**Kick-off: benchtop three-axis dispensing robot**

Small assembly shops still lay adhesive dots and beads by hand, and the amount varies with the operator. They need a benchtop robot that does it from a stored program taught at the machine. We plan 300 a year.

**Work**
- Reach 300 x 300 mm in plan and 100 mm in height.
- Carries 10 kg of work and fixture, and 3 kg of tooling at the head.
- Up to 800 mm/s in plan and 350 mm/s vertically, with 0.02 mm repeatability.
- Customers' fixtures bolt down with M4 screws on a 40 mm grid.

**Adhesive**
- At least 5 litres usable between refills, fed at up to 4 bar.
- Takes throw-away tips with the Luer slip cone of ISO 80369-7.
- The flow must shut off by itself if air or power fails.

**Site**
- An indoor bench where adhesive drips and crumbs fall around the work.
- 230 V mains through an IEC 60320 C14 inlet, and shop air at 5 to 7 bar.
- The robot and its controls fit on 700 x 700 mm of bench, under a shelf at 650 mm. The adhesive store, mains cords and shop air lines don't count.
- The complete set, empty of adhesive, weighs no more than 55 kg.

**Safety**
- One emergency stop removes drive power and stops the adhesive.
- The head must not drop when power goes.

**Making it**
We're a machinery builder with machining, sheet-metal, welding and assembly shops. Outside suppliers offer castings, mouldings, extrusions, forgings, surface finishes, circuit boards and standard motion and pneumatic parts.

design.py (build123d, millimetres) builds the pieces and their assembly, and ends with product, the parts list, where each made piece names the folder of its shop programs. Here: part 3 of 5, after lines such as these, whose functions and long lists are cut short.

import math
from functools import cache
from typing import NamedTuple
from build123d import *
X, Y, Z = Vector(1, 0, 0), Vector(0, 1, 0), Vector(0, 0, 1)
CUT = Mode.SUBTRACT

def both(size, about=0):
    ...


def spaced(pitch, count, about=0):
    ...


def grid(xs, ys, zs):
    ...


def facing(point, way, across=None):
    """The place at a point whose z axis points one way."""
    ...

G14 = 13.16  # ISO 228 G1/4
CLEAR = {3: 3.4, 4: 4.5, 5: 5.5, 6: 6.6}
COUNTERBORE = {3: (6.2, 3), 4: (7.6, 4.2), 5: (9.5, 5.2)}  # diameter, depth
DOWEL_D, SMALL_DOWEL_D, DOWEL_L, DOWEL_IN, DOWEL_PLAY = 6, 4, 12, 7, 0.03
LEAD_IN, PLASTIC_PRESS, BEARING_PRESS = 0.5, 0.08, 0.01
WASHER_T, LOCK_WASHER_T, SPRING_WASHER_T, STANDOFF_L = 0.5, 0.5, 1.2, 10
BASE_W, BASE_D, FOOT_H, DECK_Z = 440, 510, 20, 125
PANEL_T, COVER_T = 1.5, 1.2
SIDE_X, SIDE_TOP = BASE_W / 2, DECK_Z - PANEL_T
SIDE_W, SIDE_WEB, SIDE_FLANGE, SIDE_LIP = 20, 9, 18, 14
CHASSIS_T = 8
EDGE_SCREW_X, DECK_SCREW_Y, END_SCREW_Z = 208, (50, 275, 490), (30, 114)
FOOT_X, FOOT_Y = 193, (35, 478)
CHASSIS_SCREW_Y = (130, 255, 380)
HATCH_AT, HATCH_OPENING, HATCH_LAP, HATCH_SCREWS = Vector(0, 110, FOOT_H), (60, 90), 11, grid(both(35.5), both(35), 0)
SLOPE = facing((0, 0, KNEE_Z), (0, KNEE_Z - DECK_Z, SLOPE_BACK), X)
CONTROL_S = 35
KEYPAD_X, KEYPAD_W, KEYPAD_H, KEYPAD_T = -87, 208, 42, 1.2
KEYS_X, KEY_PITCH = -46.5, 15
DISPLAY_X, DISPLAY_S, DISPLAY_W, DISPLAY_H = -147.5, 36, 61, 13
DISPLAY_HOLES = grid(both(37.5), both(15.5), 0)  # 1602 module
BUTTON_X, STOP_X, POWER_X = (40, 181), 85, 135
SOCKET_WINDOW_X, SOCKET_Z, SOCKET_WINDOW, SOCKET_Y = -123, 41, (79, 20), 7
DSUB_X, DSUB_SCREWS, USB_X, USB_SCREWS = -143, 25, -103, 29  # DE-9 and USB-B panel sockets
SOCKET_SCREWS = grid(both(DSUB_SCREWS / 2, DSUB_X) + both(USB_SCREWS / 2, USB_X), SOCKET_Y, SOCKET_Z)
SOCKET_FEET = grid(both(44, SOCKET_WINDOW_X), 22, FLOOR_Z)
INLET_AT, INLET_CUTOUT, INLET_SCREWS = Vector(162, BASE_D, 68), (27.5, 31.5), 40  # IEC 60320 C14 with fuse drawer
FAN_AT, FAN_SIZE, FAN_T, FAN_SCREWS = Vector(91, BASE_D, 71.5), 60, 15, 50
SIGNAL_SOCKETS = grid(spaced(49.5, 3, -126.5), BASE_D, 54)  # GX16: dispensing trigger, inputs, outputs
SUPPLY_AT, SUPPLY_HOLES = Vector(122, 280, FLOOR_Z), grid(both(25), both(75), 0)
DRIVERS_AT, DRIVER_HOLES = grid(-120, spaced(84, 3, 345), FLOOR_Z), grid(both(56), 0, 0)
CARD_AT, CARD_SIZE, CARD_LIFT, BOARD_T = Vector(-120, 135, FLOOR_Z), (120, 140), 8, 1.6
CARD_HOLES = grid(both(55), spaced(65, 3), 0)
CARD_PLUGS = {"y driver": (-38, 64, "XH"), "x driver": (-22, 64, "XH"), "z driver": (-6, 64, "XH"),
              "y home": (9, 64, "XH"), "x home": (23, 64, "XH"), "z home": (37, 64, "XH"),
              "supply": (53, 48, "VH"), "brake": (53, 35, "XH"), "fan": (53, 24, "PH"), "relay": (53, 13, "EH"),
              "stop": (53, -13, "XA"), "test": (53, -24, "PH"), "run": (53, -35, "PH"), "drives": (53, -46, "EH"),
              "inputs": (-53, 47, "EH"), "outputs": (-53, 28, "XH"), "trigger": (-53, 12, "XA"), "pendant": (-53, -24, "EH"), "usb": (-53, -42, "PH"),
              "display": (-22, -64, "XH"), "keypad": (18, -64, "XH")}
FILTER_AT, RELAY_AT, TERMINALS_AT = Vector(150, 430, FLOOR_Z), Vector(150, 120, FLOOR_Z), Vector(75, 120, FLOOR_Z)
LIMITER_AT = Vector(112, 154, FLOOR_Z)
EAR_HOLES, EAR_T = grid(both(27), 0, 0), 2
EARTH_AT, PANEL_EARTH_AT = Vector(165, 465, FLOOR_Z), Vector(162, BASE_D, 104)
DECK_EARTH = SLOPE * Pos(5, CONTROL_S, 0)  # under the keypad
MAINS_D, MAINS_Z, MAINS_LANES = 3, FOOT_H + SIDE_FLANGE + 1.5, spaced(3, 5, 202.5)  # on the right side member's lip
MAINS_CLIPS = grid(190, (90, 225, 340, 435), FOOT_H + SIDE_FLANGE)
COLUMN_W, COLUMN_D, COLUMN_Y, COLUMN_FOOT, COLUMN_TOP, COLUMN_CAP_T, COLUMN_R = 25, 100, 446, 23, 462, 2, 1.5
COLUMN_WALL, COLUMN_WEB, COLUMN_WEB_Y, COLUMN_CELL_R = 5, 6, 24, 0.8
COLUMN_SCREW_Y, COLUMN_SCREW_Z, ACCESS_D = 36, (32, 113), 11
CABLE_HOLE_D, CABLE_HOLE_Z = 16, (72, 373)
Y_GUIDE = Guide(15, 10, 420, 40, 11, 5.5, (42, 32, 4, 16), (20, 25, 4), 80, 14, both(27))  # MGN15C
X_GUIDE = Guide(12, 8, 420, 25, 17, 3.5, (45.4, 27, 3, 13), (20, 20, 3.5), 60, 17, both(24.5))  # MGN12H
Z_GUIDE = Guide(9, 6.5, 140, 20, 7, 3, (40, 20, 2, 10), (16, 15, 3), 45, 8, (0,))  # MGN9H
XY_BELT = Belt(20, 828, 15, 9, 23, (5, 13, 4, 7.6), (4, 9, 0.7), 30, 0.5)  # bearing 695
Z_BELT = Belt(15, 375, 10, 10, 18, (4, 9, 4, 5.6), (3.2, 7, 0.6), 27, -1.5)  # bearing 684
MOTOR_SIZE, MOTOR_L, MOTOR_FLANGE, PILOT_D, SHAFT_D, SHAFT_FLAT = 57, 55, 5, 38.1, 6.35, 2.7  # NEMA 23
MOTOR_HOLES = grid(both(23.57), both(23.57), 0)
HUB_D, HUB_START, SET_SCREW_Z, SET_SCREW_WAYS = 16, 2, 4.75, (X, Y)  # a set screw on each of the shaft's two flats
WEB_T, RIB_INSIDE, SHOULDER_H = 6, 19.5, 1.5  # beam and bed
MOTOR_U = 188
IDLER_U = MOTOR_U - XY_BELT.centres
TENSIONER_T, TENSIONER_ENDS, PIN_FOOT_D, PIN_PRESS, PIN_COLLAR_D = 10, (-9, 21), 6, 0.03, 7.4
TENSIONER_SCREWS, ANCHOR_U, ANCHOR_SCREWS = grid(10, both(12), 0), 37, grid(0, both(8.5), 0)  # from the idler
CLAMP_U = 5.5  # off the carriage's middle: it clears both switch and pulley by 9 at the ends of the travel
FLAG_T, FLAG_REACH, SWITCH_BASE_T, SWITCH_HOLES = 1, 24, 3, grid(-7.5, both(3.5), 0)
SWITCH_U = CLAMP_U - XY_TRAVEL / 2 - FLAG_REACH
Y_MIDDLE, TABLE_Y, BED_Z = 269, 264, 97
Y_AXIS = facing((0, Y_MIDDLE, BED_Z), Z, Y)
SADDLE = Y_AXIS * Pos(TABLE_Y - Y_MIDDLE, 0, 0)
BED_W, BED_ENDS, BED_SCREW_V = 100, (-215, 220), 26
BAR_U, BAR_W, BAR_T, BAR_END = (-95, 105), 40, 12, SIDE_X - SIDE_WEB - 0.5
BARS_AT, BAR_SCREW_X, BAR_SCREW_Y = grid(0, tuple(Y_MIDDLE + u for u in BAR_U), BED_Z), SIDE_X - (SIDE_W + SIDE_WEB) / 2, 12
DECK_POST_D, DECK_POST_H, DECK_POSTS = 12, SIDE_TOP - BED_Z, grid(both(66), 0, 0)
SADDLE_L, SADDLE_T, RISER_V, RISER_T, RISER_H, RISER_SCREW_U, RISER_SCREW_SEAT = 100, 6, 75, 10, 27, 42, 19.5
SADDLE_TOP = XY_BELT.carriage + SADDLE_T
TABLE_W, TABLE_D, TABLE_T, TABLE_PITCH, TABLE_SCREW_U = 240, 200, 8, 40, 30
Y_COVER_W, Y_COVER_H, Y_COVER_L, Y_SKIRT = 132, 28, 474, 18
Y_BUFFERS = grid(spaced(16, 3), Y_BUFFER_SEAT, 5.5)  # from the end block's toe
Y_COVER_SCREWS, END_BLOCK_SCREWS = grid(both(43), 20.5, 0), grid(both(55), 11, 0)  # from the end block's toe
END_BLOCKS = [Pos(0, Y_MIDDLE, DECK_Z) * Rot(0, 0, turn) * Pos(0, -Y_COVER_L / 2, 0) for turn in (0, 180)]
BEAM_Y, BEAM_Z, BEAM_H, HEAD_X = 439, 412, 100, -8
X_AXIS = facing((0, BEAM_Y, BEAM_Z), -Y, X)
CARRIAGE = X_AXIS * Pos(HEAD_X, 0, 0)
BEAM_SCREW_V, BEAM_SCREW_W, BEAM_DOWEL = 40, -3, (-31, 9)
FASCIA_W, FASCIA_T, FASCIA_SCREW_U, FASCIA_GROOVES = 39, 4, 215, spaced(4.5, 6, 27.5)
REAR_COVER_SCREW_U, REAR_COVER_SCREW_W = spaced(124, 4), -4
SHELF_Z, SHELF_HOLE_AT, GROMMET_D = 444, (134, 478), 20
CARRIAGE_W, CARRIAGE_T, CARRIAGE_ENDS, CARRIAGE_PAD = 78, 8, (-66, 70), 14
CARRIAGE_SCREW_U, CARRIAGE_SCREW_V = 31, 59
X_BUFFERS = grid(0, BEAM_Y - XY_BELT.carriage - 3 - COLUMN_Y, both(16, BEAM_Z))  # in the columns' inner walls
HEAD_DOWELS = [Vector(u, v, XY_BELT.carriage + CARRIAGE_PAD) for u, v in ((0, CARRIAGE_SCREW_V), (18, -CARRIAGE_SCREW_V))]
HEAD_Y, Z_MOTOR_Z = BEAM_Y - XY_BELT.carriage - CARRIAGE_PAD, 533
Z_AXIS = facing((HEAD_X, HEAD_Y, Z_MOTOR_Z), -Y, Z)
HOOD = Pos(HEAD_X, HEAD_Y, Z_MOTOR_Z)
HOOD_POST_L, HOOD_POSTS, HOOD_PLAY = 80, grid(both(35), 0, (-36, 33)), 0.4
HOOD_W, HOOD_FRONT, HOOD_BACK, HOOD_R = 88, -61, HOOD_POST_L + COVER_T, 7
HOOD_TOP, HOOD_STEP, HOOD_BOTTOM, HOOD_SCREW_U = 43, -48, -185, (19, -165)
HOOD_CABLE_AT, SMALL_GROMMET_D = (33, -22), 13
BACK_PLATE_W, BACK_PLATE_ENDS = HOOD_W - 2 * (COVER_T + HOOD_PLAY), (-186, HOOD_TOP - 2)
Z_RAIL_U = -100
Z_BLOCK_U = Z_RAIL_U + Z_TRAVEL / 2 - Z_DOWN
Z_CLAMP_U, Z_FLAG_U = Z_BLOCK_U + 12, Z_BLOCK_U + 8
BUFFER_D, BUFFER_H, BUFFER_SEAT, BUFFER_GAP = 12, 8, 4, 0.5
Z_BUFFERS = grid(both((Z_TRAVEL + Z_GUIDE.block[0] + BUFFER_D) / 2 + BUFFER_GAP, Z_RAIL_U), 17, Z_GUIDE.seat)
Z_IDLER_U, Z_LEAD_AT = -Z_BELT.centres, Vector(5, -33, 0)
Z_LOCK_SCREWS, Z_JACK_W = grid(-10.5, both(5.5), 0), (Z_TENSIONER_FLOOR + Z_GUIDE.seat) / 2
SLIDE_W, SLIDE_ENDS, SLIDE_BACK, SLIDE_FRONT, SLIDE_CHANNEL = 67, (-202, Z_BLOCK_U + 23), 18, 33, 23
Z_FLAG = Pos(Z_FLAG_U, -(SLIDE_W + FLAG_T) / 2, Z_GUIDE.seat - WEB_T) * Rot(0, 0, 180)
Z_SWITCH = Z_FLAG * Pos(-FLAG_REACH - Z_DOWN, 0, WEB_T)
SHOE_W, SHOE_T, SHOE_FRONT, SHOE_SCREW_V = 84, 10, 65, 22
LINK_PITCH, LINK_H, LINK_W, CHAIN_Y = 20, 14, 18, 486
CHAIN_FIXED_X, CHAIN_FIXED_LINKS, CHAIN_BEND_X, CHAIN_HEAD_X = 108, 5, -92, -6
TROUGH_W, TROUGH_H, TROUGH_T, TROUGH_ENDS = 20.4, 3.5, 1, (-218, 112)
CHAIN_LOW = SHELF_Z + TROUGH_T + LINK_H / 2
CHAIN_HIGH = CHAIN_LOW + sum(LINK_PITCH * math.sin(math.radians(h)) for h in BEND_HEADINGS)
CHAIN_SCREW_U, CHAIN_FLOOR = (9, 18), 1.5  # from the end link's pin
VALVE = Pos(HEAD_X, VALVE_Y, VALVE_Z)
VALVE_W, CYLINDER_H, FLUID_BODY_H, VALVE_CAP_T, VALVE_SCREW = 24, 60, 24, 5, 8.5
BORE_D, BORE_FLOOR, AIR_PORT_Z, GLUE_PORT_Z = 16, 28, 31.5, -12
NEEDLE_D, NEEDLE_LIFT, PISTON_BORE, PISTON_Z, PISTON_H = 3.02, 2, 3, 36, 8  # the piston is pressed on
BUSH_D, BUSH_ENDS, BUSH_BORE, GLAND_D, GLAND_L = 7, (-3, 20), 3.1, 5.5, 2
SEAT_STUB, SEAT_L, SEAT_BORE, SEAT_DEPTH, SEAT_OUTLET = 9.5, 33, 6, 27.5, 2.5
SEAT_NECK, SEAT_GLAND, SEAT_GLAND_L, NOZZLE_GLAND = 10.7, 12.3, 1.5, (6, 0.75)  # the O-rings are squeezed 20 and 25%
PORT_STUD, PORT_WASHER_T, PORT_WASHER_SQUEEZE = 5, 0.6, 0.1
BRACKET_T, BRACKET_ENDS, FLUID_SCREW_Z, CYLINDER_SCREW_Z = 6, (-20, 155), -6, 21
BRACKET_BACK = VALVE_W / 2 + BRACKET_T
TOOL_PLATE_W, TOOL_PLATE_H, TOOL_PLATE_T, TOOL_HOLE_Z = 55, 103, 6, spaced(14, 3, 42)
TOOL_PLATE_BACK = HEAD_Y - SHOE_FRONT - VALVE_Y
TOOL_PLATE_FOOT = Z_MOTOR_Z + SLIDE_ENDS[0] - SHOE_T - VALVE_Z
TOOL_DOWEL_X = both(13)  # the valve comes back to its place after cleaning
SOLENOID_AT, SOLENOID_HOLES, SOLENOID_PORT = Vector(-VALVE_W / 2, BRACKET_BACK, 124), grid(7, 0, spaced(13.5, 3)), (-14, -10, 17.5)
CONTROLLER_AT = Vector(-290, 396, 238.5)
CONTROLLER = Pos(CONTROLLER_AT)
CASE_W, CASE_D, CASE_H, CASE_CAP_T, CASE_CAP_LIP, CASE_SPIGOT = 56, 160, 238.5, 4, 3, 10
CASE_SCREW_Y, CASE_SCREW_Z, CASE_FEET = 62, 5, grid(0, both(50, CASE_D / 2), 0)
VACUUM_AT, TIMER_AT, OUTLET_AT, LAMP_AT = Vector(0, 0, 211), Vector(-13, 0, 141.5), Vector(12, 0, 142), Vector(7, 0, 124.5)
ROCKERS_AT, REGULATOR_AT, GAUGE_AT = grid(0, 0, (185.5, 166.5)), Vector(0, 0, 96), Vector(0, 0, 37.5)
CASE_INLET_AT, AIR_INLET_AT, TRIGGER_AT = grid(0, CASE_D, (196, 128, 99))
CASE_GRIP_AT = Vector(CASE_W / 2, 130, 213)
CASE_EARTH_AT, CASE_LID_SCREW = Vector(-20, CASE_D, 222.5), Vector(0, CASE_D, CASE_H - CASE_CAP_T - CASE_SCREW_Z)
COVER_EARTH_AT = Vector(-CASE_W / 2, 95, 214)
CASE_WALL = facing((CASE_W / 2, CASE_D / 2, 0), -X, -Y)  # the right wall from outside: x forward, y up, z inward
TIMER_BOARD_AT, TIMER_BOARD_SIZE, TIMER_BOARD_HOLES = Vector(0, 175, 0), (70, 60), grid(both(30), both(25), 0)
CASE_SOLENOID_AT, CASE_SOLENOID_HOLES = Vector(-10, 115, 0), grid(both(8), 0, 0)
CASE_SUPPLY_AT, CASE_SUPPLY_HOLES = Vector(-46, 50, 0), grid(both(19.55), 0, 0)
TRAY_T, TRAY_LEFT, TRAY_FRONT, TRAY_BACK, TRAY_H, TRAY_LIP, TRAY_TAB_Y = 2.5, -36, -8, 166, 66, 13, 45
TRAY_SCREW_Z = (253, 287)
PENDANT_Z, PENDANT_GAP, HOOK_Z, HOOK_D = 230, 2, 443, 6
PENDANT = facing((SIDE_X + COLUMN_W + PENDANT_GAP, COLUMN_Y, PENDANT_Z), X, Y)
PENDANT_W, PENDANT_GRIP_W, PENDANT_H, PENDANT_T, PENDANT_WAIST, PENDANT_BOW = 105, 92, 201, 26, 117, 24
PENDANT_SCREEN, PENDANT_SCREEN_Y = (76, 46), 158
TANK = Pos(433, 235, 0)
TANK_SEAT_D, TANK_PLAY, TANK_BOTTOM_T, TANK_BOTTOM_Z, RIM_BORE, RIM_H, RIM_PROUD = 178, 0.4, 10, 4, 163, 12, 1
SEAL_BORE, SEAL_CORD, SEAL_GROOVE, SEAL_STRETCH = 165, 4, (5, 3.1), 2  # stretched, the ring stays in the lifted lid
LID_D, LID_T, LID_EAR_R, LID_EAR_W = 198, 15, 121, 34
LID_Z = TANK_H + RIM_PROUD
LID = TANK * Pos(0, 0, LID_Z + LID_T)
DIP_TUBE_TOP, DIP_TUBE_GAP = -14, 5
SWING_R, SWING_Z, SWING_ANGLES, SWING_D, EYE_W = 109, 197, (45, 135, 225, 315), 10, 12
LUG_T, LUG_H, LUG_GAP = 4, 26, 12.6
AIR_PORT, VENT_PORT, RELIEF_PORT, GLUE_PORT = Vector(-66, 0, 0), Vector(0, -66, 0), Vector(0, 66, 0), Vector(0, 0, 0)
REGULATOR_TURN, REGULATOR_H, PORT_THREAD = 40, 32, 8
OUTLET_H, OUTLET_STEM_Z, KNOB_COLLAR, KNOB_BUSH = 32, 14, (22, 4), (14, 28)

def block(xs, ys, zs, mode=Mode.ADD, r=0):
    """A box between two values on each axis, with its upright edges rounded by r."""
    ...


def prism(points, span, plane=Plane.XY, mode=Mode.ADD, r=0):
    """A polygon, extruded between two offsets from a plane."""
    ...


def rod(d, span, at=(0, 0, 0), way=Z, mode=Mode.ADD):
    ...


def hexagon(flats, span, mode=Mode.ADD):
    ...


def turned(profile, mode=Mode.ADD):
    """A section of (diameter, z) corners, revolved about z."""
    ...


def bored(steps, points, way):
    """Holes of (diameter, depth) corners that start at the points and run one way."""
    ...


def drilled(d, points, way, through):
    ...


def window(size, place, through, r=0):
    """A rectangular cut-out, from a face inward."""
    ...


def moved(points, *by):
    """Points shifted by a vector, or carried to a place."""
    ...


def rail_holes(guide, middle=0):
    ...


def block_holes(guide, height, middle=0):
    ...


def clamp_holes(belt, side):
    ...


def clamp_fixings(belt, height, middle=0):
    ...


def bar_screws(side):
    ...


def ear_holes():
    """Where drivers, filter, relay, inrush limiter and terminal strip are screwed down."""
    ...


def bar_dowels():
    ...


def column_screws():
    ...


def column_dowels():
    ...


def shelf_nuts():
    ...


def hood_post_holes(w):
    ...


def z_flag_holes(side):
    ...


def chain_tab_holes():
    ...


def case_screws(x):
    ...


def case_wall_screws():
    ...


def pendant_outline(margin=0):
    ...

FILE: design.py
def make_pendant_face():
    with BuildPart() as face:
        prism(pendant_outline(6), (0, 0.6), r=4)
        window(PENDANT_SCREEN, Pos(0, PENDANT_SCREEN_Y, 1), 1)
    return face.part


def make_pendant_screen():
    with BuildPart() as screen:
        block(both(PENDANT_SCREEN[0] / 2), both(PENDANT_SCREEN[1] / 2), (0, 0.4))
    return screen.part


# ======== Bought parts: air and glue
def make_micrometer():
    tip = PISTON_Z + PISTON_H + NEEDLE_LIFT - CYLINDER_H - VALVE_CAP_T
    with BuildPart() as head:
        turned([(0, tip), (5, tip), (5, -VALVE_CAP_T), (7, -VALVE_CAP_T), (7, 0), (14, 0), (14, 6), (10, 7), (10, 15), (8.5, 15), (9.5, 26),
                (11, 26), (11, 38), (7, 39), (7, 43), (0, 44)])
        with Locations((0, 0, 32)), PolarLocations(5.6, 18):  # the thimble's knurl
            Cylinder(0.45, 10, mode=CUT)
    return head.part


def solenoid_ports():
    x, y, z = SOLENOID_PORT
    return grid(x, y, both(z))


def make_solenoid_valve():
    half = SOLENOID_PORT[2]
    with BuildPart() as valve:
        block((-36, -0.2), (-20, 0), both(half), r=1.5)
        block((-30, 11), (0, EAR_T), both(half))
        rod(25, (20, 36), (-25, 0, -2), -Y)
        bored([(19, 0), (18, 0.6), (8, 0.6), (8, 1.2)], [(-25, -36, -2)], Y)
        for at in grid((-32, -4.5), -20, 13.5) + grid(-4.5, -20, -13.5):  # sunk cross-head screws
            drilled(5.2, [at], Y, 2)
            rod(4.4, (0.4, 2), at, Y)
            with Locations(at):
                Box(2.8, 2.6, 0.6, mode=CUT)
                Box(0.6, 2.6, 2.8, mode=CUT)
        bored([(5, 0), (5, 5), (2.5, 5), (2.5, 2 * half - 5), (5, 2 * half - 5), (5, 2 * half)], solenoid_ports()[:1], Z)
        drilled(CLEAR[3], SOLENOID_HOLES[::2], Y, EAR_T)
    return valve.part


def make_solenoid_coil():
    with BuildPart() as coil:
        block((-54, -36), (-20, 0), both(15, 2))
        fillet(coil.edges().filter_by(Axis.X), 6)
        rod(7, (54, 59), (0, -10, 10), -X)
    return coil.part


def make_controller_solenoid():
    with BuildPart() as valve:
        block(both(13), both(11), (0, 22), r=1)
        block((-42, -13), both(11), (1, 23), r=3)
        rod(10, (13, 27), (0, 0, 13), X)
        rod(10, (11, 23), (0, 0, 13), -Y)
        rod(8, (22, 28))
        drilled(3, CASE_SOLENOID_HOLES, Z, 6)
    return valve.part


def make_air_fitting():
    with BuildPart() as fitting:
        rod(5, (-3.5, 0))
        hexagon(10, (0, 6))
        rod(10, (6, 12))
        bored([(6, 0), (6, 8), (2.5, 8), (2.5, 16)], [(0, 0, 12)], -Z)
    return fitting.part


def elbow_body():
    rod(11, (-8, 11), (0, 0, 9.5), X)
    rod(8, (3, 9))
    drilled(2.5, [(0, 0, -PORT_STUD)], Z, PORT_STUD + 9.5)
    bored([(6, 0), (6, 8), (3.5, 8), (3.5, 13)], [(11, 0, 9.5)], -X)


def make_air_elbow():
    with BuildPart() as elbow:
        rod(5, (-3.5, 0))
        hexagon(9, (0, 3))
        elbow_body()
    return elbow.part


def make_glue_elbow():
    with BuildPart() as elbow:
        elbow_body()
    return elbow.part


def make_port_stud(bore=0):
    """The stainless end of the glue elbow or the purge plug; it squeezes a sealing washer."""
    with BuildPart() as end:
        rod(5, (-PORT_STUD, 3))
        hexagon(9, (PORT_WASHER_T - PORT_WASHER_SQUEEZE, 3))
        if bore:
            drilled(bore, [(0, 0, 3)], -Z, PORT_STUD + 3)
    return end.part


def make_purge_plug():
    with BuildPart() as plug:
        turned([(0, 3), (16, 3), (16, 14), (14, 15), (0, 15)])
        with Locations((0, 0, 9)), PolarLocations(8.4, 10):
            Cylinder(1.2, 14, mode=CUT)
    return plug.part


def make_bulkhead():
    with BuildPart() as coupling:
        turned([(4, -20), (10, -20), (10, -9), (12, -9), (12, 0), (13, 0), (13, 13), (10, 14), (10, 20), (6, 20), (6, 10), (4, 10)])
        hexagon(16, (0, 5))
        drilled(4, [(0, 0, 0)], Z, 5)
    return coupling.part


def make_vacuum_valve():
    with BuildPart() as valve:
        turned([(0, -30), (17, -30), (17, 0), (12, 0), (12, 7), (5, 7), (5, 10), (10.5, 10), (10.5, 17), (9, 18), (0, 18)])
    return valve.part


def make_panel_regulator():
    with BuildPart() as regulator:
        turned([(0, -42), (30, -42), (30, 0), (22, 0), (22, 8), (20, 8), (19, 24), (12, 24), (12, 23), (0, 23)])
    return regulator.part


def make_panel_gauge():
    with BuildPart() as gauge:
        turned([(0, -36), (9, -36), (9, -24), (37, -24), (37, -10), (40, -10), (40, 0), (44, 0), (44, 3), (41, 5), (37, 5), (37, 2), (0, 2)])
    return gauge.part


def make_tank_gauge():
    with BuildPart() as gauge:
        turned([(0, -30), (10, -30), (10, -23), (14, -23), (14, -17), (38, -17), (41, -14), (41, 4), (40, 5), (37, 5), (37, 2), (0, 2)])
    return gauge.part


def make_gauge_dial():
    with BuildPart() as dial:
        rod(37, (2, 3))
        rod(1.5, (3, 4))
        with Locations((0, 0, 3)), PolarLocations(15, 15, -45, 270, endpoint=True):
            Box(3.5, 0.6, 0.6, mode=CUT)
    return dial.part


def make_gauge_pointer():
    with BuildPart() as pointer:
        prism([(-6, -1.1), (14, -0.3), (14, 0.3), (-6, 1.1)], (3.4, 4))
        rod(4, (3, 4))
        rod(1.5, (3, 4), mode=CUT)
    return pointer.part


def make_tank_regulator():
    top = REGULATOR_H + 19
    with BuildPart() as regulator:
        rod(G14, (-PORT_THREAD, 0))
        hexagon(15, (0, 10))
        rod(20, (10, top))
        for d, span in ((30, (-17, 18)), (34, (18, 34)), (22, (34, 42)), (27, (42, 68)), (20, (-23, -17))):
            rod(d, span, (0, 0, REGULATOR_H), X)
        with Locations(Plane((57, 0, REGULATOR_H), z_dir=X)), PolarLocations(14, 12):
            Cylinder(1.4, 22, mode=CUT)
        rod(16, (0, 19), (0, 0, REGULATOR_H), -Y)
        drilled(10, [(0, -19, REGULATOR_H)], Y, 9)
        bored([(G14, 0), (G14, PORT_THREAD + 2), (5, PORT_THREAD + 2), (5, top + PORT_THREAD)], [(0, 0, top)], -Z)
    return regulator.part


def make_air_plug():
    with BuildPart() as plug:
        hexagon(14, (0, 8))
        turned([(0, -PORT_THREAD), (G14, -PORT_THREAD), (G14, 0), (12.5, 0), (12.5, 17), (9.5, 19), (9.5, 22), (12, 23), (12, 26), (11, 27), (11, 36), (10, 37), (0, 37)])
        drilled(6, [(0, 0, -PORT_THREAD)], Z, 46)
    return plug.part


def make_vent_valve():
    with BuildPart() as valve:
        turned([(0, -PORT_THREAD), (G14, -PORT_THREAD), (G14, 0), (15, 0), (15, 9), (18, 11), (18, 28), (15, 30), (0, 30)])
        hexagon(16, (0, 8))
        hexagon(16, (30, 40))
        rod(12, (0, 16), (0, 0, 20), X)
        block((16, 20), both(2.5), both(2.5, 20))
        bored([(10, 0), (10, 8), (6, 8), (6, 18)], [(0, 0, 40)], -Z)
        drilled(6, [(0, 0, -PORT_THREAD)], Z, 22)
    return valve.part


def make_valve_handle():
    with BuildPart() as handle:
        rod(13, (0, 6), way=X)
        prism([(3, -4), (12, -2), (21, -2), (21, 10), (10, 10), (3, 4)], both(4), Plane.XZ, r=1)
        block((0, 4), both(2.5 - PLASTIC_PRESS / 2), both(2.5 - PLASTIC_PRESS / 2), CUT)
        chamfer(handle.faces().sort_by(Axis.X)[0].inner_wires()[0].edges(), LEAD_IN)
    return handle.part


def make_silencer():
    with BuildPart() as silencer:
        hexagon(12, (0, 6))
        turned([(0, -6), (10, -6), (10, 6), (8.5, 22), (0, 23)])
    return silencer.part


def make_relief_valve():
    with BuildPart() as valve:
        hexagon(15, (0, 7))
        turned([(0, -PORT_THREAD), (G14, -PORT_THREAD), (G14, 0), (12, 0), (12, 34), (13.5, 34), (13.5, 39), (8, 41), (2.5, 41), (2.5, 52), (0, 52)])
        with Locations(Pos(0, 0, 46) * Rot(0, 50, 0) * Pos(10, 0, 0)):  # pull ring
            Torus(10, 0.6)
        drilled(6, [(0, 0, -PORT_THREAD)], Z, 18)
    return valve.part


def make_outlet_fitting():
    with BuildPart() as fitting:
        rod(G14, (-PORT_THREAD, 0))
        hexagon(15, (0, 6))
        rod(15, (6, OUTLET_H - 10))
        hexagon(12, (OUTLET_H - 10, OUTLET_H))
        rod(10, (0, 10), (0, 0, OUTLET_STEM_Z), X)
        block((10, 14), both(2.5), both(2.5, OUTLET_STEM_Z))
        rod(10, (-16, -PORT_THREAD))
        hexagon(11, (-26, -16))
        bored([(6, 0), (6, 10), (4, 10), (4, OUTLET_H - DIP_TUBE_TOP), (6, OUTLET_H - DIP_TUBE_TOP), (6, OUTLET_H + 26)], [(0, 0, OUTLET_H)], -Z)
    return fitting.part


def make_swing_bolt():
    with BuildPart() as bolt:
        rod(2 * SWING_D, both(EYE_W / 2), way=Y)
        rod(SWING_D, (0, 90))
        rod(SWING_D + 0.1, both(EYE_W), way=Y, mode=CUT)
    return bolt.part


def make_clevis_pin():
    grip = LUG_GAP / 2 + LUG_T
    with BuildPart() as pin:
        turned([(0, -grip - 3), (14, -grip - 3), (14, -grip), (SWING_D, -grip), (SWING_D, grip + 6), (SWING_D - 2, grip + 7), (0, grip + 7)])
        drilled(2.5, [(-SWING_D, 0, grip + 2)], X, 2 * SWING_D)
    return pin.part


def make_spring_cotter():
    with BuildPart() as cotter:
        with BuildSketch():
            with BuildLine():
                FilletPolyline((11, 0), (-15, 0), (-15, 6.5), (-8, 6.5), (-6, 3.5), (-2, 5.8), (2.4, 5.8), (6, 2.2), (11, 6), radius=1.2)
            trace(line_width=1.6)
        extrude(amount=0.8, both=True)
    return cotter.part


def make_star_knob():
    with BuildPart() as knob:
        with BuildSketch(Plane.XY.offset(24)) as star:
            Circle(30)
            with PolarLocations(33, 6, 30):
                Circle(9.5, mode=CUT)
            fillet([v for v in star.vertices() if abs(v.Y) > 1 and Vector(v).length > 29], 3)
        extrude(amount=22)
        turned([(62, 39), (62, 46), (0, 46), (0, 45), (30, 44.5), (52, 42)], CUT)
        turned([(0, KNOB_COLLAR[1]), (30, KNOB_COLLAR[1]), (32, 24), (0, 24)])
        drilled(KNOB_BUSH[0], [(0, 0, 0)], Z, KNOB_BUSH[1])
    return knob.part


def make_knob_bush():
    """Moulded into the star knob; its collar bears on the lid."""
    with BuildPart() as bush:
        for d, height in (KNOB_COLLAR, KNOB_BUSH):
            rod(d, (0, height))
        drilled(SWING_D, [(0, 0, 0)], Z, KNOB_BUSH[1])
    return bush.part


# ======== Where each copy goes, in the order of assembly
# Screws and nuts of the drives, guides and valve go in with medium thread lock, and the pipe threads with PTFE tape.
PLACES, BODIES, JOINS, GROUPS, SCREWS = {}, {"frame": []}, [], [], {}


def latest(piece):
    return f"{piece}-{len(PLACES[piece])}"


def copy(piece, place, body):
    PLACES.setdefault(piece, []).append(place)
    BODIES.setdefault(body, []).append(latest(piece))
    return latest(piece)


def copies(piece, shape):
    return [place * shape for place in PLACES[piece]]

class Bench:
    """The steps of one sub-assembly. Places and ways are given in its own frame; a way is where a piece comes from."""

    def __init__(self, name=None, frame=Pos(), body="frame"):
        self.name, self.frame, self.body, self.steps = name, frame, body, []

    def world(self, way):
        return (self.frame * Pos(way)).position - self.frame.position

    def step(self, names, way, travel=120, **more):
        if isinstance(way, list):
            more["path"] = [self.world(move) for move in way]
        elif way is not None:
            more.update({"from": self.world(way), "travel": travel})
        self.steps.append({"put": names, **more})
        return names

    def copy(self, piece, place=Pos(), body=None):
        return copy(piece, self.frame * place, body or self.body)

    def put(self, piece, places=Pos(), way=None, body=None, join=None, **more):
        names = self.step([self.copy(piece, p, body) for p in (places if isinstance(places, list) else [places])], way, **more)
        JOINS.extend([name, *join] for name in names if join)
        return names[0]

    def unit(self, place, way, *parts):
        """The parts of one bought unit: each a name, or (name, place in the unit, body)."""
        parts = [(p, Pos()) if isinstance(p, str) else p for p in parts]
        return self.step([self.copy(name, place * at, *body) for name, at, *body in parts], way)[0]

    def screws(self, kind, m, length, points, way, body=None):
        piece = f"{kind} screw M{m}x{length}"
        SCREWS[piece] = kind, m, length
        return self.put(piece, [facing(p, way) for p in points], way, body, travel=length + 30)

    def locked_screws(self, washer, t, m, length, points, way):
        self.put(washer, [facing(p, way) for p in points], way, travel=30)
        self.screws("Cap", m, length, moved(points, way * t), way)

    def fit(self, other, way, travel=150):
        GROUPS.append({"group": other.name, "steps": other.steps})
        self.step(["@" + other.name], way, travel)


def belt_drive(bench, axis, belt, motor_u, rider, clamp_u):
    """Idler, motor with pulley, belt and belt clamp."""
    size, wheel, rotor = "Z " * (axis == "z"), f"{axis} idler", f"{axis} rotor"

    def named(piece):
        return (size + piece).capitalize()

    idler_at, motor_at, clamp_at = Pos(motor_u - belt.centres, 0, 0), Pos(motor_u, 0, 0), Pos(clamp_u, 0, 0)
    roller = Bench(f"{axis} idler wheel", bench.frame * idler_at, bench.body)
    shell = roller.put(named("idler"), body=wheel)
    for z, way in ((belt.low, -Z), (belt.high - belt.bearing[2], Z)):
        if way == Z:
            roller.put(named("bearing spacer"), way=Z)
        roller.unit(Pos(0, 0, z), way, (named("bearing outer ring"), Pos(), wheel), named("bearing inner ring"))
        JOINS.append([latest(named("bearing outer ring")), shell, "press"])
    bench.fit(roller, Z)
    bench.put(named("idler clip"), idler_at * Pos(0, 0, belt.high + 0.05), -X, travel=30)
    motor = Bench(f"{axis} motor with pulley", bench.frame * motor_at, bench.body)
    motor.unit(Pos(), None, named("motor stator"), (named("motor rotor"), Pos(), rotor), *[("Brake", Pos(0, 0, -MOTOR_L))] * (axis == "z"))
    motor.put(named("pulley"), way=Z, body=rotor)
    for way in SET_SCREW_WAYS:
        motor.screws("Set", 3, 5, [way * (SHAFT_FLAT + 5) + Z * SET_SCREW_Z], way, rotor)
    bench.fit(motor, -Z)
    bench.screws("Cap", 4, 12, moved(MOTOR_HOLES, motor_u, 0, -MOTOR_FLANGE), -Z)
    bench.put(named("belt"), motor_at, in_place="wound")  # an endless belt, slipped over both wheels with the idler set inward
    bench.put(named("belt clamp"), clamp_at, Z, rider)
    bench.put(named("clamp plate"), clamp_at * Pos(0, belt.land, 0), Z, rider)
    if axis == "z":
        bench.screws("Cap", 3, 12, moved(clamp_holes(belt, belt.clamp_side), clamp_at), -Y, rider)
    else:
        bench.put("Home flag", clamp_at, Z, rider)
        bench.screws("Cap", 3, 14, moved(clamp_holes(belt, -FLAG_T / 2), clamp_at), -Y, rider)


def guides(bench, letter, guide, screw_length, rail_u, rider, rider_u):
    bench.put(f"{letter} rail", [Pos(p) for p in grid(rail_u, both(guide.gauge / 2), guide.seat)], Z)
    bench.screws("Cap", 3, screw_length, moved(rail_holes(guide, rail_u), 0, 0, guide.under_head), Z)
    for u in guide.blocks_at:
        bench.put(f"{letter} guide block", [Pos(p) for p in grid(rider_u + u, both(guide.gauge / 2), guide.seat)], X, rider, travel=guide.length)


def end_buffers(bench, points, way):
    for at in points:
        bench.unit(facing(at, way), way, "Buffer stud", "End buffer")


def home_switch(bench, place):
    bench.put("Home switch", place, Z)
    bench.screws("Cap", 3, 8, moved(SWITCH_HOLES, place * Pos(0, 0, SWITCH_BASE_T)), Z)


def long_axis(axis, frame, carrier, guide, screw_length, rider, rider_u):
    bench = Bench(f"{axis} unit", frame)
    bench.put(carrier)
    slider = Bench(f"{axis} tensioner", frame * Pos(IDLER_U, 0, 0))
    slider.put("Idler pin", way=Z, join=(slider.put("Tensioner"), "press"))
    bench.fit(slider, -Z)
    bench.put("Tension anchor", Pos(IDLER_U + ANCHOR_U, 0, 0), -Z)
    bench.screws("Cap", 4, 16, moved(TENSIONER_SCREWS + moved(ANCHOR_SCREWS, ANCHOR_U, 0, 0), IDLER_U, 0, -TENSIONER_T), -Z)
    bench.screws("Cap", 4, 25, [(IDLER_U + TENSIONER_ENDS[1] + 25, 0, -TENSIONER_T / 2)], X)
    home_switch(bench, Pos(SWITCH_U, 0, WEB_T))
    belt_drive(bench, axis, XY_BELT, MOTOR_U, rider, rider_u + CLAMP_U)
    guides(bench, axis.upper(), guide, screw_length, 0, rider, rider_u)
    return bench


def x_unit():
    bench = long_axis("x", X_AXIS, "Beam", X_GUIDE, 10, "head", HEAD_X)
    for side in (-1, 1):
        bench.put("Dowel", facing((side * (SIDE_X - DOWEL_IN), *BEAM_DOWEL), side * X), side * X, join=("Beam-1", "press"))
    seat = XY_BELT.carriage + CARRIAGE_T - COUNTERBORE[3][1]
    bench.put("Carriage", Pos(HEAD_X, 0, 0), Z, "head")
    bench.screws("Cap", 3, 8, block_holes(X_GUIDE, seat, HEAD_X), Z, "head")
    bench.screws("Cap", 3, 10, clamp_fixings(XY_BELT, seat, HEAD_X + CLAMP_U), Z, "head")
    bench.put("Dowel", [Pos(p) for p in moved(HEAD_DOWELS, HEAD_X, 0, -DOWEL_IN)], Z, "head", join=("Carriage-1", "press"))
    bench.put("Cover post", [Pos(p) * Rot(0, 0, 30) for p in grid(both(FASCIA_SCREW_U), 0, WEB_T)], Z)
    bench.put("Ribbed cover", Pos(0, 0, FASCIA_W), Z)
    bench.screws("Button", 4, 10, grid(both(FASCIA_SCREW_U), 0, FASCIA_W + FASCIA_T), Z)
    return bench


def hood_back():
    bench = Bench("hood back", HOOD, "head")
    sheet = bench.put("Hood back")
    bench.put("Hood stud", [facing(p + Y * HOOD_BACK, -Y) for p in HOOD_POSTS], Y, join=(sheet, "press"))
    bench.put("Hood post", [facing(p, Y, Z) for p in HOOD_POSTS], -Y)
    bench.put("Small grommet", facing((HOOD_CABLE_AT[0], HOOD_BACK, HOOD_CABLE_AT[1]), Y), Y, join=(sheet, "snap"))
    bench.put("Chain head link", Pos(CHAIN_HEAD_X - HEAD_X, CHAIN_Y - HEAD_Y, CHAIN_HIGH - Z_MOTOR_Z), Y)
    bench.screws("Pan", 3, 8, chain_tab_holes(), -Z)
    return bench


def z_unit():
    bench = Bench("z unit", Z_AXIS, "head")
    bench.put("Lead bush", Pos(Z_LEAD_AT + Z * Z_GUIDE.seat), Z, join=(bench.put("Back plate"), "press"))
    slider = Bench("z tensioner", Z_AXIS * Pos(Z_IDLER_U, 0, 0), "head")
    slider.put("Z idler pin", way=Z, join=(slider.put("Z tensioner"), "press"))
    bench.fit(slider, Z)
    bench.screws("Cap", 3, 12, [(BACK_PLATE_ENDS[0], 0, Z_JACK_W)], -X)
    bench.locked_screws("Washer M3", WASHER_T, 3, 8, moved(Z_LOCK_SCREWS, Z_IDLER_U, 0, 0), -Z)
    belt_drive(bench, "z", Z_BELT, 0, "slide", Z_CLAMP_U)
    guides(bench, "Z", Z_GUIDE, 10, Z_RAIL_U, "slide", Z_BLOCK_U)
    bench.put("Buffer", [Pos(p) for p in Z_BUFFERS], Z)
    bench.screws("Cap", 3, 10, moved(Z_BUFFERS, 0, 0, BUFFER_SEAT), Z)
    home_switch(bench, Z_SWITCH)
    bench.fit(hood_back(), -Z)
    bench.screws("Cap", 4, 12, hood_post_holes(Z_GUIDE.seat - COUNTERBORE[4][1]), Z)
    bench.body = "slide"
    bench.put("Slide", way=Z)
    bench.locked_screws("Lock washer M3", LOCK_WASHER_T, 3, 18, block_holes(Z_GUIDE, SLIDE_FRONT, Z_BLOCK_U), Z)
    bench.screws("Cap", 3, 12, clamp_fixings(Z_BELT, SLIDE_FRONT, Z_CLAMP_U), Z)
    bench.put("Home flag", Z_FLAG, Z)
    bench.screws("Pan", 3, 6, z_flag_holes(1), -Y)
    bench.put("Slide shoe", facing((SLIDE_ENDS[0], 0, 0), X, -Y), -X)
    bench.screws("Cap", 4, 16, grid(SLIDE_ENDS[0] - SHOE_T + COUNTERBORE[4][1], both(SHOE_SCREW_V), (SLIDE_BACK + SLIDE_FRONT) / 2), -X)
    bench.put("Small dowel", [Pos(p) for p in grid(SLIDE_ENDS[0] - SHOE_T / 2, TOOL_DOWEL_X, SHOE_FRONT - DOWEL_IN)], Z, join=("Slide shoe-1", "press"))
    return bench


def hood():
    bench = Bench("hood", HOOD, "head")
    weld = bench.put("Hood"), "weld"  # TIG seams, ground flush
    cheek = bench.put("Hood cheek", Pos(-HOOD_W / 2, 0, 0), Y, join=weld)
    JOINS.append([bench.put("Hood top", way=Z, join=weld), cheek, "weld"])
    return bench


def valve():
    half = VALVE_W / 2
    bench = Bench("valve", VALVE, "slide")
    bench.put("Fluid body")
    bench.put("Needle seal", Pos(0, 0, BUSH_ENDS[0] - GLAND_L / 2), Z)
    bench.put("Needle guide", way=Z)
    cylinder = Bench("air cylinder", VALVE, "slide")
    cylinder.put("Valve cylinder")
    cylinder.put("Needle seal", Pos(0, 0, BUSH_ENDS[1] + GLAND_L / 2), -Z)
    bench.fit(cylinder, Z)
    seat = Bench("seat with seal", VALVE * Pos(0, 0, -FLUID_BODY_H), "slide")
    seat.put("Seat insert", Pos(0, 0, -SEAT_DEPTH), Z, join=(seat.put("Valve seat"), "press"))
    seat.put("Seat seal", Pos(0, 0, SEAT_GLAND_L / 2), Z)  # stretched over the thread onto the neck
    bench.fit(seat, -Z)
    bench.put("Nozzle seal", Pos(0, 0, -FLUID_BODY_H - SEAT_L - NOZZLE_GLAND[1] / 2), -Z)
    bench.put("Nozzle", Pos(0, 0, -FLUID_BODY_H - SEAT_L), -Z)
    bench.put("Nozzle nut", Pos(0, 0, -FLUID_BODY_H - SEAT_L), -Z)
    needle = Bench("needle with piston", VALVE, "needle")
    needle.put("Piston", Pos(0, 0, PISTON_Z), Z, join=(needle.put("Needle"), "press"))
    needle.put("Piston seal", Pos(0, 0, PISTON_Z + PISTON_H / 2), Z)
    bench.fit(needle, Z)
    bench.put("Valve spring", Pos(0, 0, PISTON_Z + PISTON_H), Z)
    bench.put("Valve cap", Pos(0, 0, CYLINDER_H), Z)
    bench.screws("Cap", 3, 10, grid(both(VALVE_SCREW), both(VALVE_SCREW), CYLINDER_H + VALVE_CAP_T), Z)
    bench.put("Micrometer", Pos(0, 0, CYLINDER_H + VALVE_CAP_T), Z)
    bench.put("Valve bracket", way=Y)
    bench.screws("Cap", 3, 30, grid(both(VALVE_SCREW), -half, FLUID_SCREW_Z), -Y)
    bench.screws("Cap", 3, 12, grid(both(VALVE_SCREW), BRACKET_BACK, CYLINDER_SCREW_Z), Y)
    bench.unit(Pos(SOLENOID_AT), Y, "Solenoid valve", "Solenoid coil")
    bench.screws("Cap", 3, 8, moved(SOLENOID_HOLES[::2], SOLENOID_AT + Y * EAR_T), Y)
    for port, way in zip(moved(solenoid_ports(), SOLENOID_AT), (-Z, Z)):
        bench.unit(facing(port, way), way, "Air fitting", "Fitting collet")
    bench.put("Air elbow", facing((-half, 0, AIR_PORT_Z), -X, Z), -X)
    bench.put("Valve spacer", way=Y)
    bench.put("Tool plate", way=Y)
    bench.screws("Countersunk", 4, 30, grid(0, TOOL_PLATE_BACK, TOOL_HOLE_Z[1:]), Y)
    return bench


def earth_lug(bench, at, inward, way=None):
    """The sheet is masked bare under the lug."""
    for piece, depth in (("Earth lug", 0), ("Toothed washer", 1), ("Nut M4", 1.5)):
        bench.put(piece, facing(at + inward * depth, inward), way or inward)


def earth_stud(bench, sheet, at, inward, panel=PANEL_T, piece="Earth stud"):
    bench.put(piece, facing(at, inward), -inward, join=(sheet, "press"))
    earth_lug(bench, at + inward * panel, inward)


def deck():
    bench = Bench("deck")
    sheet = bench.put("Deck")
    earth_stud(bench, sheet, DECK_EARTH.position, -Plane(SLOPE).z_dir)
    bench.put("Y end block", END_BLOCKS, Z)
    bench.screws("Button", 4, 8, [p - Z * PANEL_T for end in END_BLOCKS for p in moved(END_BLOCK_SCREWS, end)], -Z)
    for end in END_BLOCKS:
        bench.frame = end
        end_buffers(bench, Y_BUFFERS, Y)
    bench.frame = SLOPE
    display_at, behind = Pos(DISPLAY_X, DISPLAY_S, 0), Pos(0, 0, -PANEL_T) * Rot(180, 0, 0)
    bench.put("Standoff", [facing(p, -Z) for p in moved(DISPLAY_HOLES, display_at)], Z, join=(sheet, "press"))
    bench.put("Display", display_at, -Z)
    bench.screws("Pan", 3, 6, moved(DISPLAY_HOLES, display_at * Pos(0, 0, -STANDOFF_L - BOARD_T)), -Z)
    rows = {KEY_PITCH / 2: "LLLDDDLL", -KEY_PITCH / 2: "LLDDDDLL"}
    keys = [({"L": "Function key", "D": "Jog key"}[kind], Pos(x, y, KEYPAD_T))
            for y, row in rows.items() for kind, x in zip(row, spaced(KEY_PITCH, 8, KEYS_X - KEYPAD_X))]
    JOINS.append([bench.unit(Pos(KEYPAD_X, CONTROL_S, 0), Z, "Keypad", *keys), sheet, "glue"])
    for x in BUTTON_X:
        bench.unit(Pos(x, CONTROL_S, 0), Z, "Push button", "Button cap")
        bench.put("Panel nut M16", Pos(x, CONTROL_S, 0) * behind, -Z)
    bench.put("Stop legend", Pos(STOP_X, CONTROL_S, 0), Z)
    bench.unit(Pos(STOP_X, CONTROL_S, 1), Z, "Stop switch", "Stop mushroom")
    bench.put("Panel nut M22", Pos(STOP_X, CONTROL_S, 0) * behind, -Z)
    JOINS.append([bench.unit(Pos(POWER_X, CONTROL_S, 0), Z, "Power switch", ("Power rocker", Rot(0, 0, 90))), sheet, "snap"])
    return bench


def mains_inlet(bench, place, panel):
    holes = grid(both(INLET_SCREWS / 2), 0, 0)
    bench.put("Mains inlet", place, Y)
    bench.screws("Pan", 3, 8, moved(holes, place * Pos(0, 0, 3)), Y)
    bench.put("Nut M3", [facing(p, -Y) for p in moved(holes, place * Pos(0, 0, -panel))], -Y, travel=40)


def rear_panel():
    bench = Bench("rear panel")
    earth_stud(bench, bench.put("Rear panel"), PANEL_EARTH_AT, -Y)
    mains_inlet(bench, facing(INLET_AT, Y, -X), PANEL_T)
    holes = moved(grid(both(FAN_SCREWS / 2), 0, both(FAN_SCREWS / 2)), FAN_AT)
    bench.put("Fan", facing(FAN_AT - Y * PANEL_T, Y, X), -Y)
    bench.screws("Pan", 4, 20, holes, Y)
    bench.put("Nut M4", [facing(p - Y * (PANEL_T + FAN_T), -Y) for p in holes], -Y)
    for piece, at in zip(("Trigger socket", "Signal socket", "Output socket"), SIGNAL_SOCKETS):
        bench.put(piece, facing(at, Y), Y)
    bench.put("Panel nut M16", [facing(p - Y * PANEL_T, -Y) for p in SIGNAL_SOCKETS], -Y)
    return bench


def gauge(bench, piece, place, way):
    case = bench.unit(place, way, piece, f"{piece} dial", (f"{piece} pointer", Rot(0, 0, 225)))
    JOINS.extend([[latest(f"{piece} dial"), case, "press"], [latest(f"{piece} pointer"), latest(f"{piece} dial"), "press"]])


def controller():
    bench = Bench("controller", CONTROLLER)
    case = bench.put("Controller case")
    board_at, inside = CASE_WALL * Pos(TIMER_BOARD_AT), Y * COVER_T
    from_front, from_rear = [Y * 45, -X * 80], [-Y * 30, -X * 80]
    bench.put("Standoff", [facing(p, -X) for p in moved(TIMER_BOARD_HOLES, board_at)], X, join=(case, "press"))
    bench.put("Cord grip", facing(CASE_GRIP_AT, X), X, join=(case, "snap"))
    bench.screws("Button", 4, 10, [CASE_EARTH_AT], Y)
    earth_lug(bench, CASE_EARTH_AT - inside, -Y, from_rear)
    bench.put("Lamp", facing(LAMP_AT + inside + Y, -Y, X), from_front, join=(case, "glue"))
    for piece, at, nut in (("Vacuum valve", VACUUM_AT, "M12"), ("Panel regulator", REGULATOR_AT, "M22")):
        bench.put(piece, facing(at + inside, -Y), from_front)
        bench.put(f"Panel nut {nut}", facing(at, -Y), -Y)
    bench.put("Potentiometer", facing(TIMER_AT + inside, -Y), from_front)
    bench.put("Timer scale", facing(TIMER_AT, -Y, X), -Y)
    bench.put("Panel nut M7", facing(TIMER_AT - Y * WASHER_T, -Y), -Y)
    bench.put("Timer knob", facing(TIMER_AT + inside, -Y), -Y, join=("Potentiometer-1", "press"))
    bench.put("Bulkhead", facing(OUTLET_AT, -Y), -Y)
    bench.put("Panel nut M12", facing(OUTLET_AT + inside, Y), from_front)
    gauge(bench, "Panel gauge", facing(GAUGE_AT, -Y, Z), -Y)
    bench.put("Gauge ring", facing(GAUGE_AT + inside, Y), from_front)
    for at, rocker in zip(ROCKERS_AT, ("Mains rocker", "Mode rocker")):
        JOINS.append([bench.unit(facing(at, -Y, X), -Y, "Controller switch", rocker), case, "snap"])
    mains_inlet(bench, facing(CASE_INLET_AT, Y, Z), COVER_T)
    for piece, at, nut in (("Bulkhead", AIR_INLET_AT, "M12"), ("Trigger socket", TRIGGER_AT, "M16")):
        bench.put(piece, facing(at, Y), Y)
        bench.put(f"Panel nut {nut}", facing(at - inside, -Y), from_rear)
    bench.put("Controller solenoid", CASE_WALL * Pos(CASE_SOLENOID_AT + Z * COVER_T), -X)
    bench.put("Controller supply", CASE_WALL * Pos(CASE_SUPPLY_AT + Z * COVER_T), -X)
    bench.screws("Button", 3, 5, case_wall_screws(), X)
    bench.put("Timer board", board_at * Pos(0, 0, STANDOFF_L), -X)
    bench.screws("Pan", 3, 6, moved(TIMER_BOARD_HOLES, board_at * Pos(0, 0, STANDOFF_L + BOARD_T)), -X)
    bench.put("Controller foot", Pos(0, CASE_D / 2, CASE_CAP_T), -Z)
    bench.put("Controller lid", Pos(0, CASE_D / 2, CASE_H - CASE_CAP_T) * Rot(180, 0, 0), Z)
    bench.screws("Button", 3, 8, case_screws(CASE_W / 2), X)
    bench.screws("Button", 3, 8, [CASE_LID_SCREW], Y)
    cover = Bench("controller cover", CONTROLLER)
    earth_stud(cover, cover.put("Controller cover", Pos(-CASE_W / 2, 0, 0)), COVER_EARTH_AT, X, COVER_T, "Cover earth stud")
    bench.fit(cover, -X)
    bench.screws("Button", 3, 8, case_screws(-CASE_W / 2), -X)
    return bench


def tray():
    bench = Bench("tray", CONTROLLER)
    bench.put("Tray floor", way=-Z, join=(bench.put("Tray wall"), "weld"))  # TIG stitches
    return bench


def pendant_parts():
    rows = ("BDDB", "DDDD", "BDDB", "LLLD", "LLLD", "LLLD", "LLLD")
    kinds = {"L": "Pendant number key", "D": "Pendant jog key", "B": "Pendant mode key"}
    keys = [(kinds[kind], Pos(x, y, PENDANT_T + 0.6)) for row, y in zip(rows, spaced(14.5, 7, 66)) for kind, x in zip(row, spaced(16, 4))]
    return ["Pendant case", ("Pendant face", Pos(0, 0, PENDANT_T)), ("Pendant screen", Pos(0, PENDANT_SCREEN_Y, PENDANT_T)), *keys]


def ball_valve(bench, port, body, handle, stem):
    """The body is screwed in bare, and the handle goes on after it."""
    cock = bench.put(body, Pos(port), Z)
    bench.put(handle, Pos(port) * stem, X, join=(cock, "press"))  # screwed on a square
    return cock


def tank():
    bench = Bench("tank", TANK)
    weld = bench.put("Tank shell", Rot(0, 0, 90)), "weld"  # TIG all round, inside too, so that no crevice takes glue
    bench.put("Tank bottom", Pos(0, 0, TANK_BOTTOM_Z), -Z, join=weld)
    bench.put("Tank rim", Pos(0, 0, LID_Z), Z, join=weld)
    for turn in SWING_ANGLES:
        bench.frame = TANK * Rot(0, 0, turn) * Pos(SWING_R, 0, SWING_Z)
        bench.put("Tank lug", [facing(p, Y, X) for p in grid(0, both((LUG_GAP + LUG_T) / 2), 0)], X, join=weld)
    for turn in SWING_ANGLES:
        bench.frame = TANK * Rot(0, 0, turn) * Pos(SWING_R, 0, SWING_Z)
        bench.put("Swing bolt", way=X)
        pin = bench.put("Clevis pin", facing((0, 0, 0), -Y, X), Y, travel=40)
        bench.put("Spring cotter", facing((0, -LUG_GAP / 2 - LUG_T - 2, 0), -Y, -X), X, join=(pin, "clamp"))
    lid = Bench("tank lid", LID)
    lid.put("Tank lid")
    lid.put("Lid seal", Pos(0, 0, SEAL_GROOVE[1] / 2 - LID_T), -Z)
    regulator_at = Pos(AIR_PORT) * Rot(0, 0, REGULATOR_TURN)
    lid.put("Tank regulator", regulator_at, Z)  # first: as it is screwed in, its knob swings over the glue port
    cock = ball_valve(lid, GLUE_PORT, "Outlet fitting", "Outlet handle", Pos(10, 0, OUTLET_STEM_Z))
    lid.put("Dip tube", Pos(GLUE_PORT + Z * DIP_TUBE_TOP), -Z, join=(cock, "crimp"))  # by the lower ferrule
    lid.put("Relief valve", Pos(RELIEF_PORT), Z)
    ball_valve(lid, VENT_PORT, "Vent valve", "Vent handle", Pos(16, 0, 20))
    lid.put("Silencer", Pos(VENT_PORT + Z * 40), Z)
    lid.frame = LID * regulator_at
    lid.put("Air plug", Pos(0, 0, REGULATOR_H + 19), Z)
    gauge(lid, "Tank gauge", facing((0, -42, REGULATOR_H), -Y, X), [-Y * 9, Z * 80])
    bench.frame = LID
    bench.fit(lid, Z, 300)
    for turn in SWING_ANGLES:
        bench.unit(Rot(0, 0, turn) * Pos(SWING_R, 0, 0), Z, "Knob bush", "Star knob")
    return bench


def electrics():
    bench = Bench("electrics")
    bench.put("Chassis")
    bench.put("Hatch", Pos(HATCH_AT), -Z)
    bench.screws("Button", 4, 8, moved(HATCH_SCREWS, HATCH_AT - Z * COVER_T), -Z)
    bench.put("Power supply", Pos(SUPPLY_AT), Z)
    bench.locked_screws("Spring washer M4", SPRING_WASHER_T, 4, 12, moved(SUPPLY_HOLES, SUPPLY_AT - Z * CHASSIS_T), -Z)  # under 3 into its case
    bench.put("Stepper driver", [Pos(p) for p in DRIVERS_AT], Z)
    for piece, at in (("Mains filter", FILTER_AT), ("Stop relay", RELAY_AT), ("Inrush limiter", LIMITER_AT), ("Terminal strip", TERMINALS_AT)):
        bench.put(piece, Pos(at), Z)
    bench.screws("Button", 4, 10, moved(ear_holes(), 0, 0, EAR_T), Z)
    bench.put("Earth lug", Pos(EARTH_AT), Z)
    bench.put("Toothed washer", Pos(EARTH_AT + Z), Z)
    bench.screws("Button", 4, 8, [EARTH_AT + Z * 1.5], Z)
    bench.put("Card spacer", [Pos(p) for p in moved(CARD_HOLES, CARD_AT)], Z)
    bench.put("Motion card", Pos(CARD_AT + Z * CARD_LIFT), Z)
    bench.screws("Pan", 3, 6, moved(CARD_HOLES, CARD_AT + Z * (CARD_LIFT + BOARD_T)), Z)
    sockets = Bench("front sockets")
    sockets.put("Socket plate")
    for piece, x in (("Pendant socket", DSUB_X), ("Data socket", USB_X)):
        sockets.put(piece, facing((x, SOCKET_Y + COVER_T, SOCKET_Z), -Y, X), Y)
    sockets.screws("Button", 3, 6, SOCKET_SCREWS, -Y)
    bench.fit(sockets, Z)
    bench.screws("Pan", 3, 8, moved(SOCKET_FEET, 0, 0, COVER_T), Z)
    return bench


def base(bench):
    bench.put("Left side member")
    for name, at in zip(("front", "rear"), BARS_AT):
        bar = Bench(f"{name} cross bar", Pos(at))
        bar.put("Dowel", [Pos(p - Z * DOWEL_IN) for p in bar_dowels()], Z, join=(bar.put("Cross bar"), "press"))
        bench.fit(bar, [-Z * 10, X * 100])
    member = bench.put("Right side member", way=[Z * 10, X * 100])
    bench.screws("Cap", 4, 30, moved(bar_screws(-1) + bar_screws(1), 0, 0, -COUNTERBORE[4][1]), Z)
    bench.put("Long cable bush", facing((SIDE_X - SIDE_WEB, COLUMN_Y + COLUMN_SCREW_Y, CABLE_HOLE_Z[0]), -X), -X, join=(member, "press"), travel=30)
    bench.put("Mains clip", [Pos(p) for p in MAINS_CLIPS], -X, travel=40)
    bench.screws("Cap", 3, 12, moved(MAINS_CLIPS, 0, 0, MAINS_D + 1.5), Z)
    posts = [at + p for at in BARS_AT for p in DECK_POSTS]
    bench.put("Deck post", [Pos(p) for p in posts], Z)
    bench.screws("Cap", 4, 20, moved(posts, 0, 0, -BAR_T), -Z)
    bench.fit(long_axis("y", Y_AXIS, "Y bed", Y_GUIDE, 12, "table", TABLE_Y - Y_MIDDLE), Z)
    bench.screws("Cap", 5, 20, moved(grid(BAR_U, both(BED_SCREW_V), Y_GUIDE.seat - COUNTERBORE[5][1]), Y_AXIS), Z)
    bench.fit(electrics(), -Z)
    bench.screws("Button", 5, 16, grid(both(FOOT_X), CHASSIS_SCREW_Y, FOOT_H), -Z)
    bench.put("Foot", [Pos(p) for p in grid(both(FOOT_X), FOOT_Y, 0)], -Z)
    bench.screws("Cap", 5, 25, grid(both(FOOT_X), FOOT_Y, FOOT_H / 2), -Z)
    bench.fit(rear_panel(), Y)
    bench.screws("Pan", 6, 10, grid(both(EDGE_SCREW_X), BASE_D, END_SCREW_Z), Y)
    bench.fit(deck(), Z)
    bench.screws("Pan", 6, 10, grid(both(EDGE_SCREW_X), DECK_SCREW_Y, DECK_Z), Z)
    bench.screws("Pan", 6, 10, grid(both(EDGE_SCREW_X), 0, END_SCREW_Z[0]), -Y)


def table(bench):
    bench.frame, bench.body = SADDLE, "table"
    bench.put("Saddle", way=Z)
    bench.locked_screws("Lock washer M3", LOCK_WASHER_T, 3, 10, block_holes(Y_GUIDE, SADDLE_TOP), Z)
    bench.screws("Cap", 3, 12, clamp_fixings(XY_BELT, SADDLE_TOP, CLAMP_U), Z)
    bench.put("Riser", [Pos(p) for p in grid(0, both(RISER_V), SADDLE_TOP)], Z)
    bench.screws("Cap", 4, 25, grid(both(RISER_SCREW_U), both(RISER_V), SADDLE_TOP + RISER_SCREW_SEAT), Z)
    bench.frame, bench.body = Pos(), "frame"
    bench.put("Y cover", Pos(0, Y_MIDDLE, DECK_Z), Z)
    bench.screws("Button", 4, 8, [p + Z * Y_COVER_H for end in END_BLOCKS for p in moved(Y_COVER_SCREWS, end)], Z)
    top = SADDLE * Pos(0, 0, SADDLE_TOP + RISER_H)
    bench.put("Table", top, Z, "table")
    bench.screws("Cap", 5, 12, moved(grid(both(TABLE_SCREW_U), both(RISER_V), TABLE_T - COUNTERBORE[5][1]), top), Z, "table")


def bridge(bench):
    for side, piece in ((-1, "Left"), (1, "Right")):
        foot, out = Pos(side * SIDE_X, COLUMN_Y, 0), side * X
        bench.put("Dowel", [facing(p - out * DOWEL_IN, out) for p in moved(column_dowels()[:2], foot)], out, join=(f"{piece} side member-1", "press"))
        post = Bench(f"{piece.lower()} column", foot)
        post.put(f"{piece} column")
        end_buffers(post, X_BUFFERS, -out)
        bench.fit(post, out)
        if side < 0:
            bench.fit(x_unit(), X)
        bench.screws("Cap", 6, 16, [p + out * COLUMN_WALL for p in moved(column_screws(), foot)], out)
        if side > 0:
            bench.put("Pendant hook", facing((SIDE_X + COLUMN_W, COLUMN_Y, HOOK_Z), X), X)
            bench.put("Nut M5", facing((SIDE_X + COLUMN_W - COLUMN_WALL, COLUMN_Y, HOOK_Z), -X), [-X * 6.5, Y * 12, Z * 50])
        top = foot * Pos(side * COLUMN_W / 2, 0, COLUMN_TOP)
        bench.put("Column cap", top, Z)
        bench.screws("Pan", 3, 8, moved(grid(0, both(COLUMN_WEB_Y), COLUMN_CAP_T), top), Z)
    bench.put("Short cable bush", facing((SIDE_X, COLUMN_Y + COLUMN_SCREW_Y, CABLE_HOLE_Z[1]), -X), -X, join=("Right column-1", "press"), travel=30)
    bench.fit(z_unit(), -Y)
    bench.screws("Cap", 5, 16, moved(grid(both(CARRIAGE_SCREW_U), both(CARRIAGE_SCREW_V), XY_BELT.carriage + COUNTERBORE[5][1]), CARRIAGE), Y, "head")
    cover = Bench("rear cover")
    sheet = cover.put("Rear cover")
    cover.put("Clinch nut", [facing(p, -Z) for p in shelf_nuts()], [-Z * 10, -Y * 80], join=(sheet, "press"))
    cover.put("Shelf grommet", Pos(*SHELF_HOLE_AT, SHELF_Z), Z, join=(sheet, "snap"))
    cover.put("Chain trough", Pos(0, CHAIN_Y, SHELF_Z), Z)
    cover.screws("Button", 3, 6, moved(shelf_nuts()[2:], 0, 0, COVER_T + TROUGH_T), Z)
    cover.put("Chain fixed run", Pos(CHAIN_FIXED_X - CHAIN_FIXED_LINKS * LINK_PITCH, CHAIN_Y, CHAIN_LOW), Z)
    cover.screws("Button", 3, 6, moved(shelf_nuts()[:2], 0, 0, COVER_T + TROUGH_T + CHAIN_FLOOR), Z)
    bench.fit(cover, Y)
    for way in (Z, -Z):
        bench.screws("Button", 3, 6, moved(grid(REAR_COVER_SCREW_U, BEAM_Y - REAR_COVER_SCREW_W, BEAM_Z), way * (BEAM_H / 2 + COVER_T)), way)
    bench.fit(hood(), Z, 260)
    for way in (X, -X):
        bench.screws("Pan", 3, 6, moved(grid(way.X * HOOD_W / 2, -Z_GUIDE.seat / 2, HOOD_SCREW_U), HOOD), way, "head")
    bench.put("Chain bend", Pos(CHAIN_BEND_X, CHAIN_Y, CHAIN_LOW), Z, "chain bend")

def trigger_sockets():
    return SIGNAL_SOCKETS[0], CONTROLLER_AT + TRIGGER_AT


def equipment(bench):
    bench.fit(valve(), -Y)
    bench.screws("Cap", 4, 16, moved(grid(both(SHOE_SCREW_V), TOOL_PLATE_BACK - TOOL_PLATE_T, TOOL_PLATE_FOOT + SHOE_T / 2), VALVE), -Y, "slide")
    for way, *parts in ((X, "Elbow stud", "Glue elbow"), (-X, "Plug stud", "Purge plug")):
        place = VALVE * facing(way * VALVE_W / 2 + Z * GLUE_PORT_Z, way, Z)
        bench.put("Port washer", place, way, "slide")
        bench.unit(place, way, *[(part, Pos(), "slide") for part in parts])
    bench.fit(tray(), Y)
    bench.screws("Button", 4, 8, grid(TRAY_T - SIDE_X, COLUMN_Y + COLUMN_SCREW_Y, TRAY_SCREW_Z), X)
    bench.fit(controller(), Z, 260)
    bench.screws("Button", 4, 12, moved(CASE_FEET, CONTROLLER_AT - Z * TRAY_T), -Z)
    bench.put("Signal plug", [facing(at, Y) for at in trigger_sockets()], Y)
    JOINS.append([bench.unit(PENDANT, [Z * 4, X * 60], *pendant_parts()), "Pendant hook-1", "rests"])
    bench.fit(tank(), X)


def order_of_assembly():
    bench = Bench()
    for stage in (base, table, bridge, equipment):
        stage(bench)
    return GROUPS + bench.steps


LIVE, NEUTRAL, EARTH, PLUS, MINUS = "brown plastic", "blue plastic", "#9ab82a plastic", "red plastic", "black plastic"
SHEATH, SIGNAL, HOSE = "black rubber", "grey plastic", "#e4e6e8 plastic"


def run(body, points, r):
    """Straight stretches between the points, with each corner rounded over r."""
    points = [Vector(p) for p in points]
    through = []
    for k, (a, b) in enumerate(zip(points, points[1:])):
        way, corners = (b - a).normalized(), (k > 0, k < len(points) - 2)
        cut = min(r, 0.95 * (b - a).length / max(sum(corners), 1))
        through += [[body, a + way * cut * corners[0], way], [body, b - way * cut * corners[1], way]]
    return through


def cable(d, finish, *points, then=()):
    return {"d": d, "finish": finish, "through": run("frame", points, 3.5 * d) + list(then)}


def hose(d, finish, *through):
    return {"d": d, "finish": finish, "through": [[body, Vector(at), Vector(way).normalized()] for body, at, way in through]}


def over(a, b, z, *between):
    """Up from one terminal, along at a height, and down to another."""
    a, b = Vector(a), Vector(b)
    return [a, (a.X, a.Y, z), *[(*p, z) for p in between], (b.X, b.Y, z), b]


def spot(place, *point):
    return (place * Pos(*point)).position


def card_plug(name):
    return CARD_AT + Vector(*CARD_PLUGS[name][:2], CARD_LIFT + BOARD_T)


def to_card(name, z):
    plug = card_plug(name)
    return [(plug.X, plug.Y, z), plug]
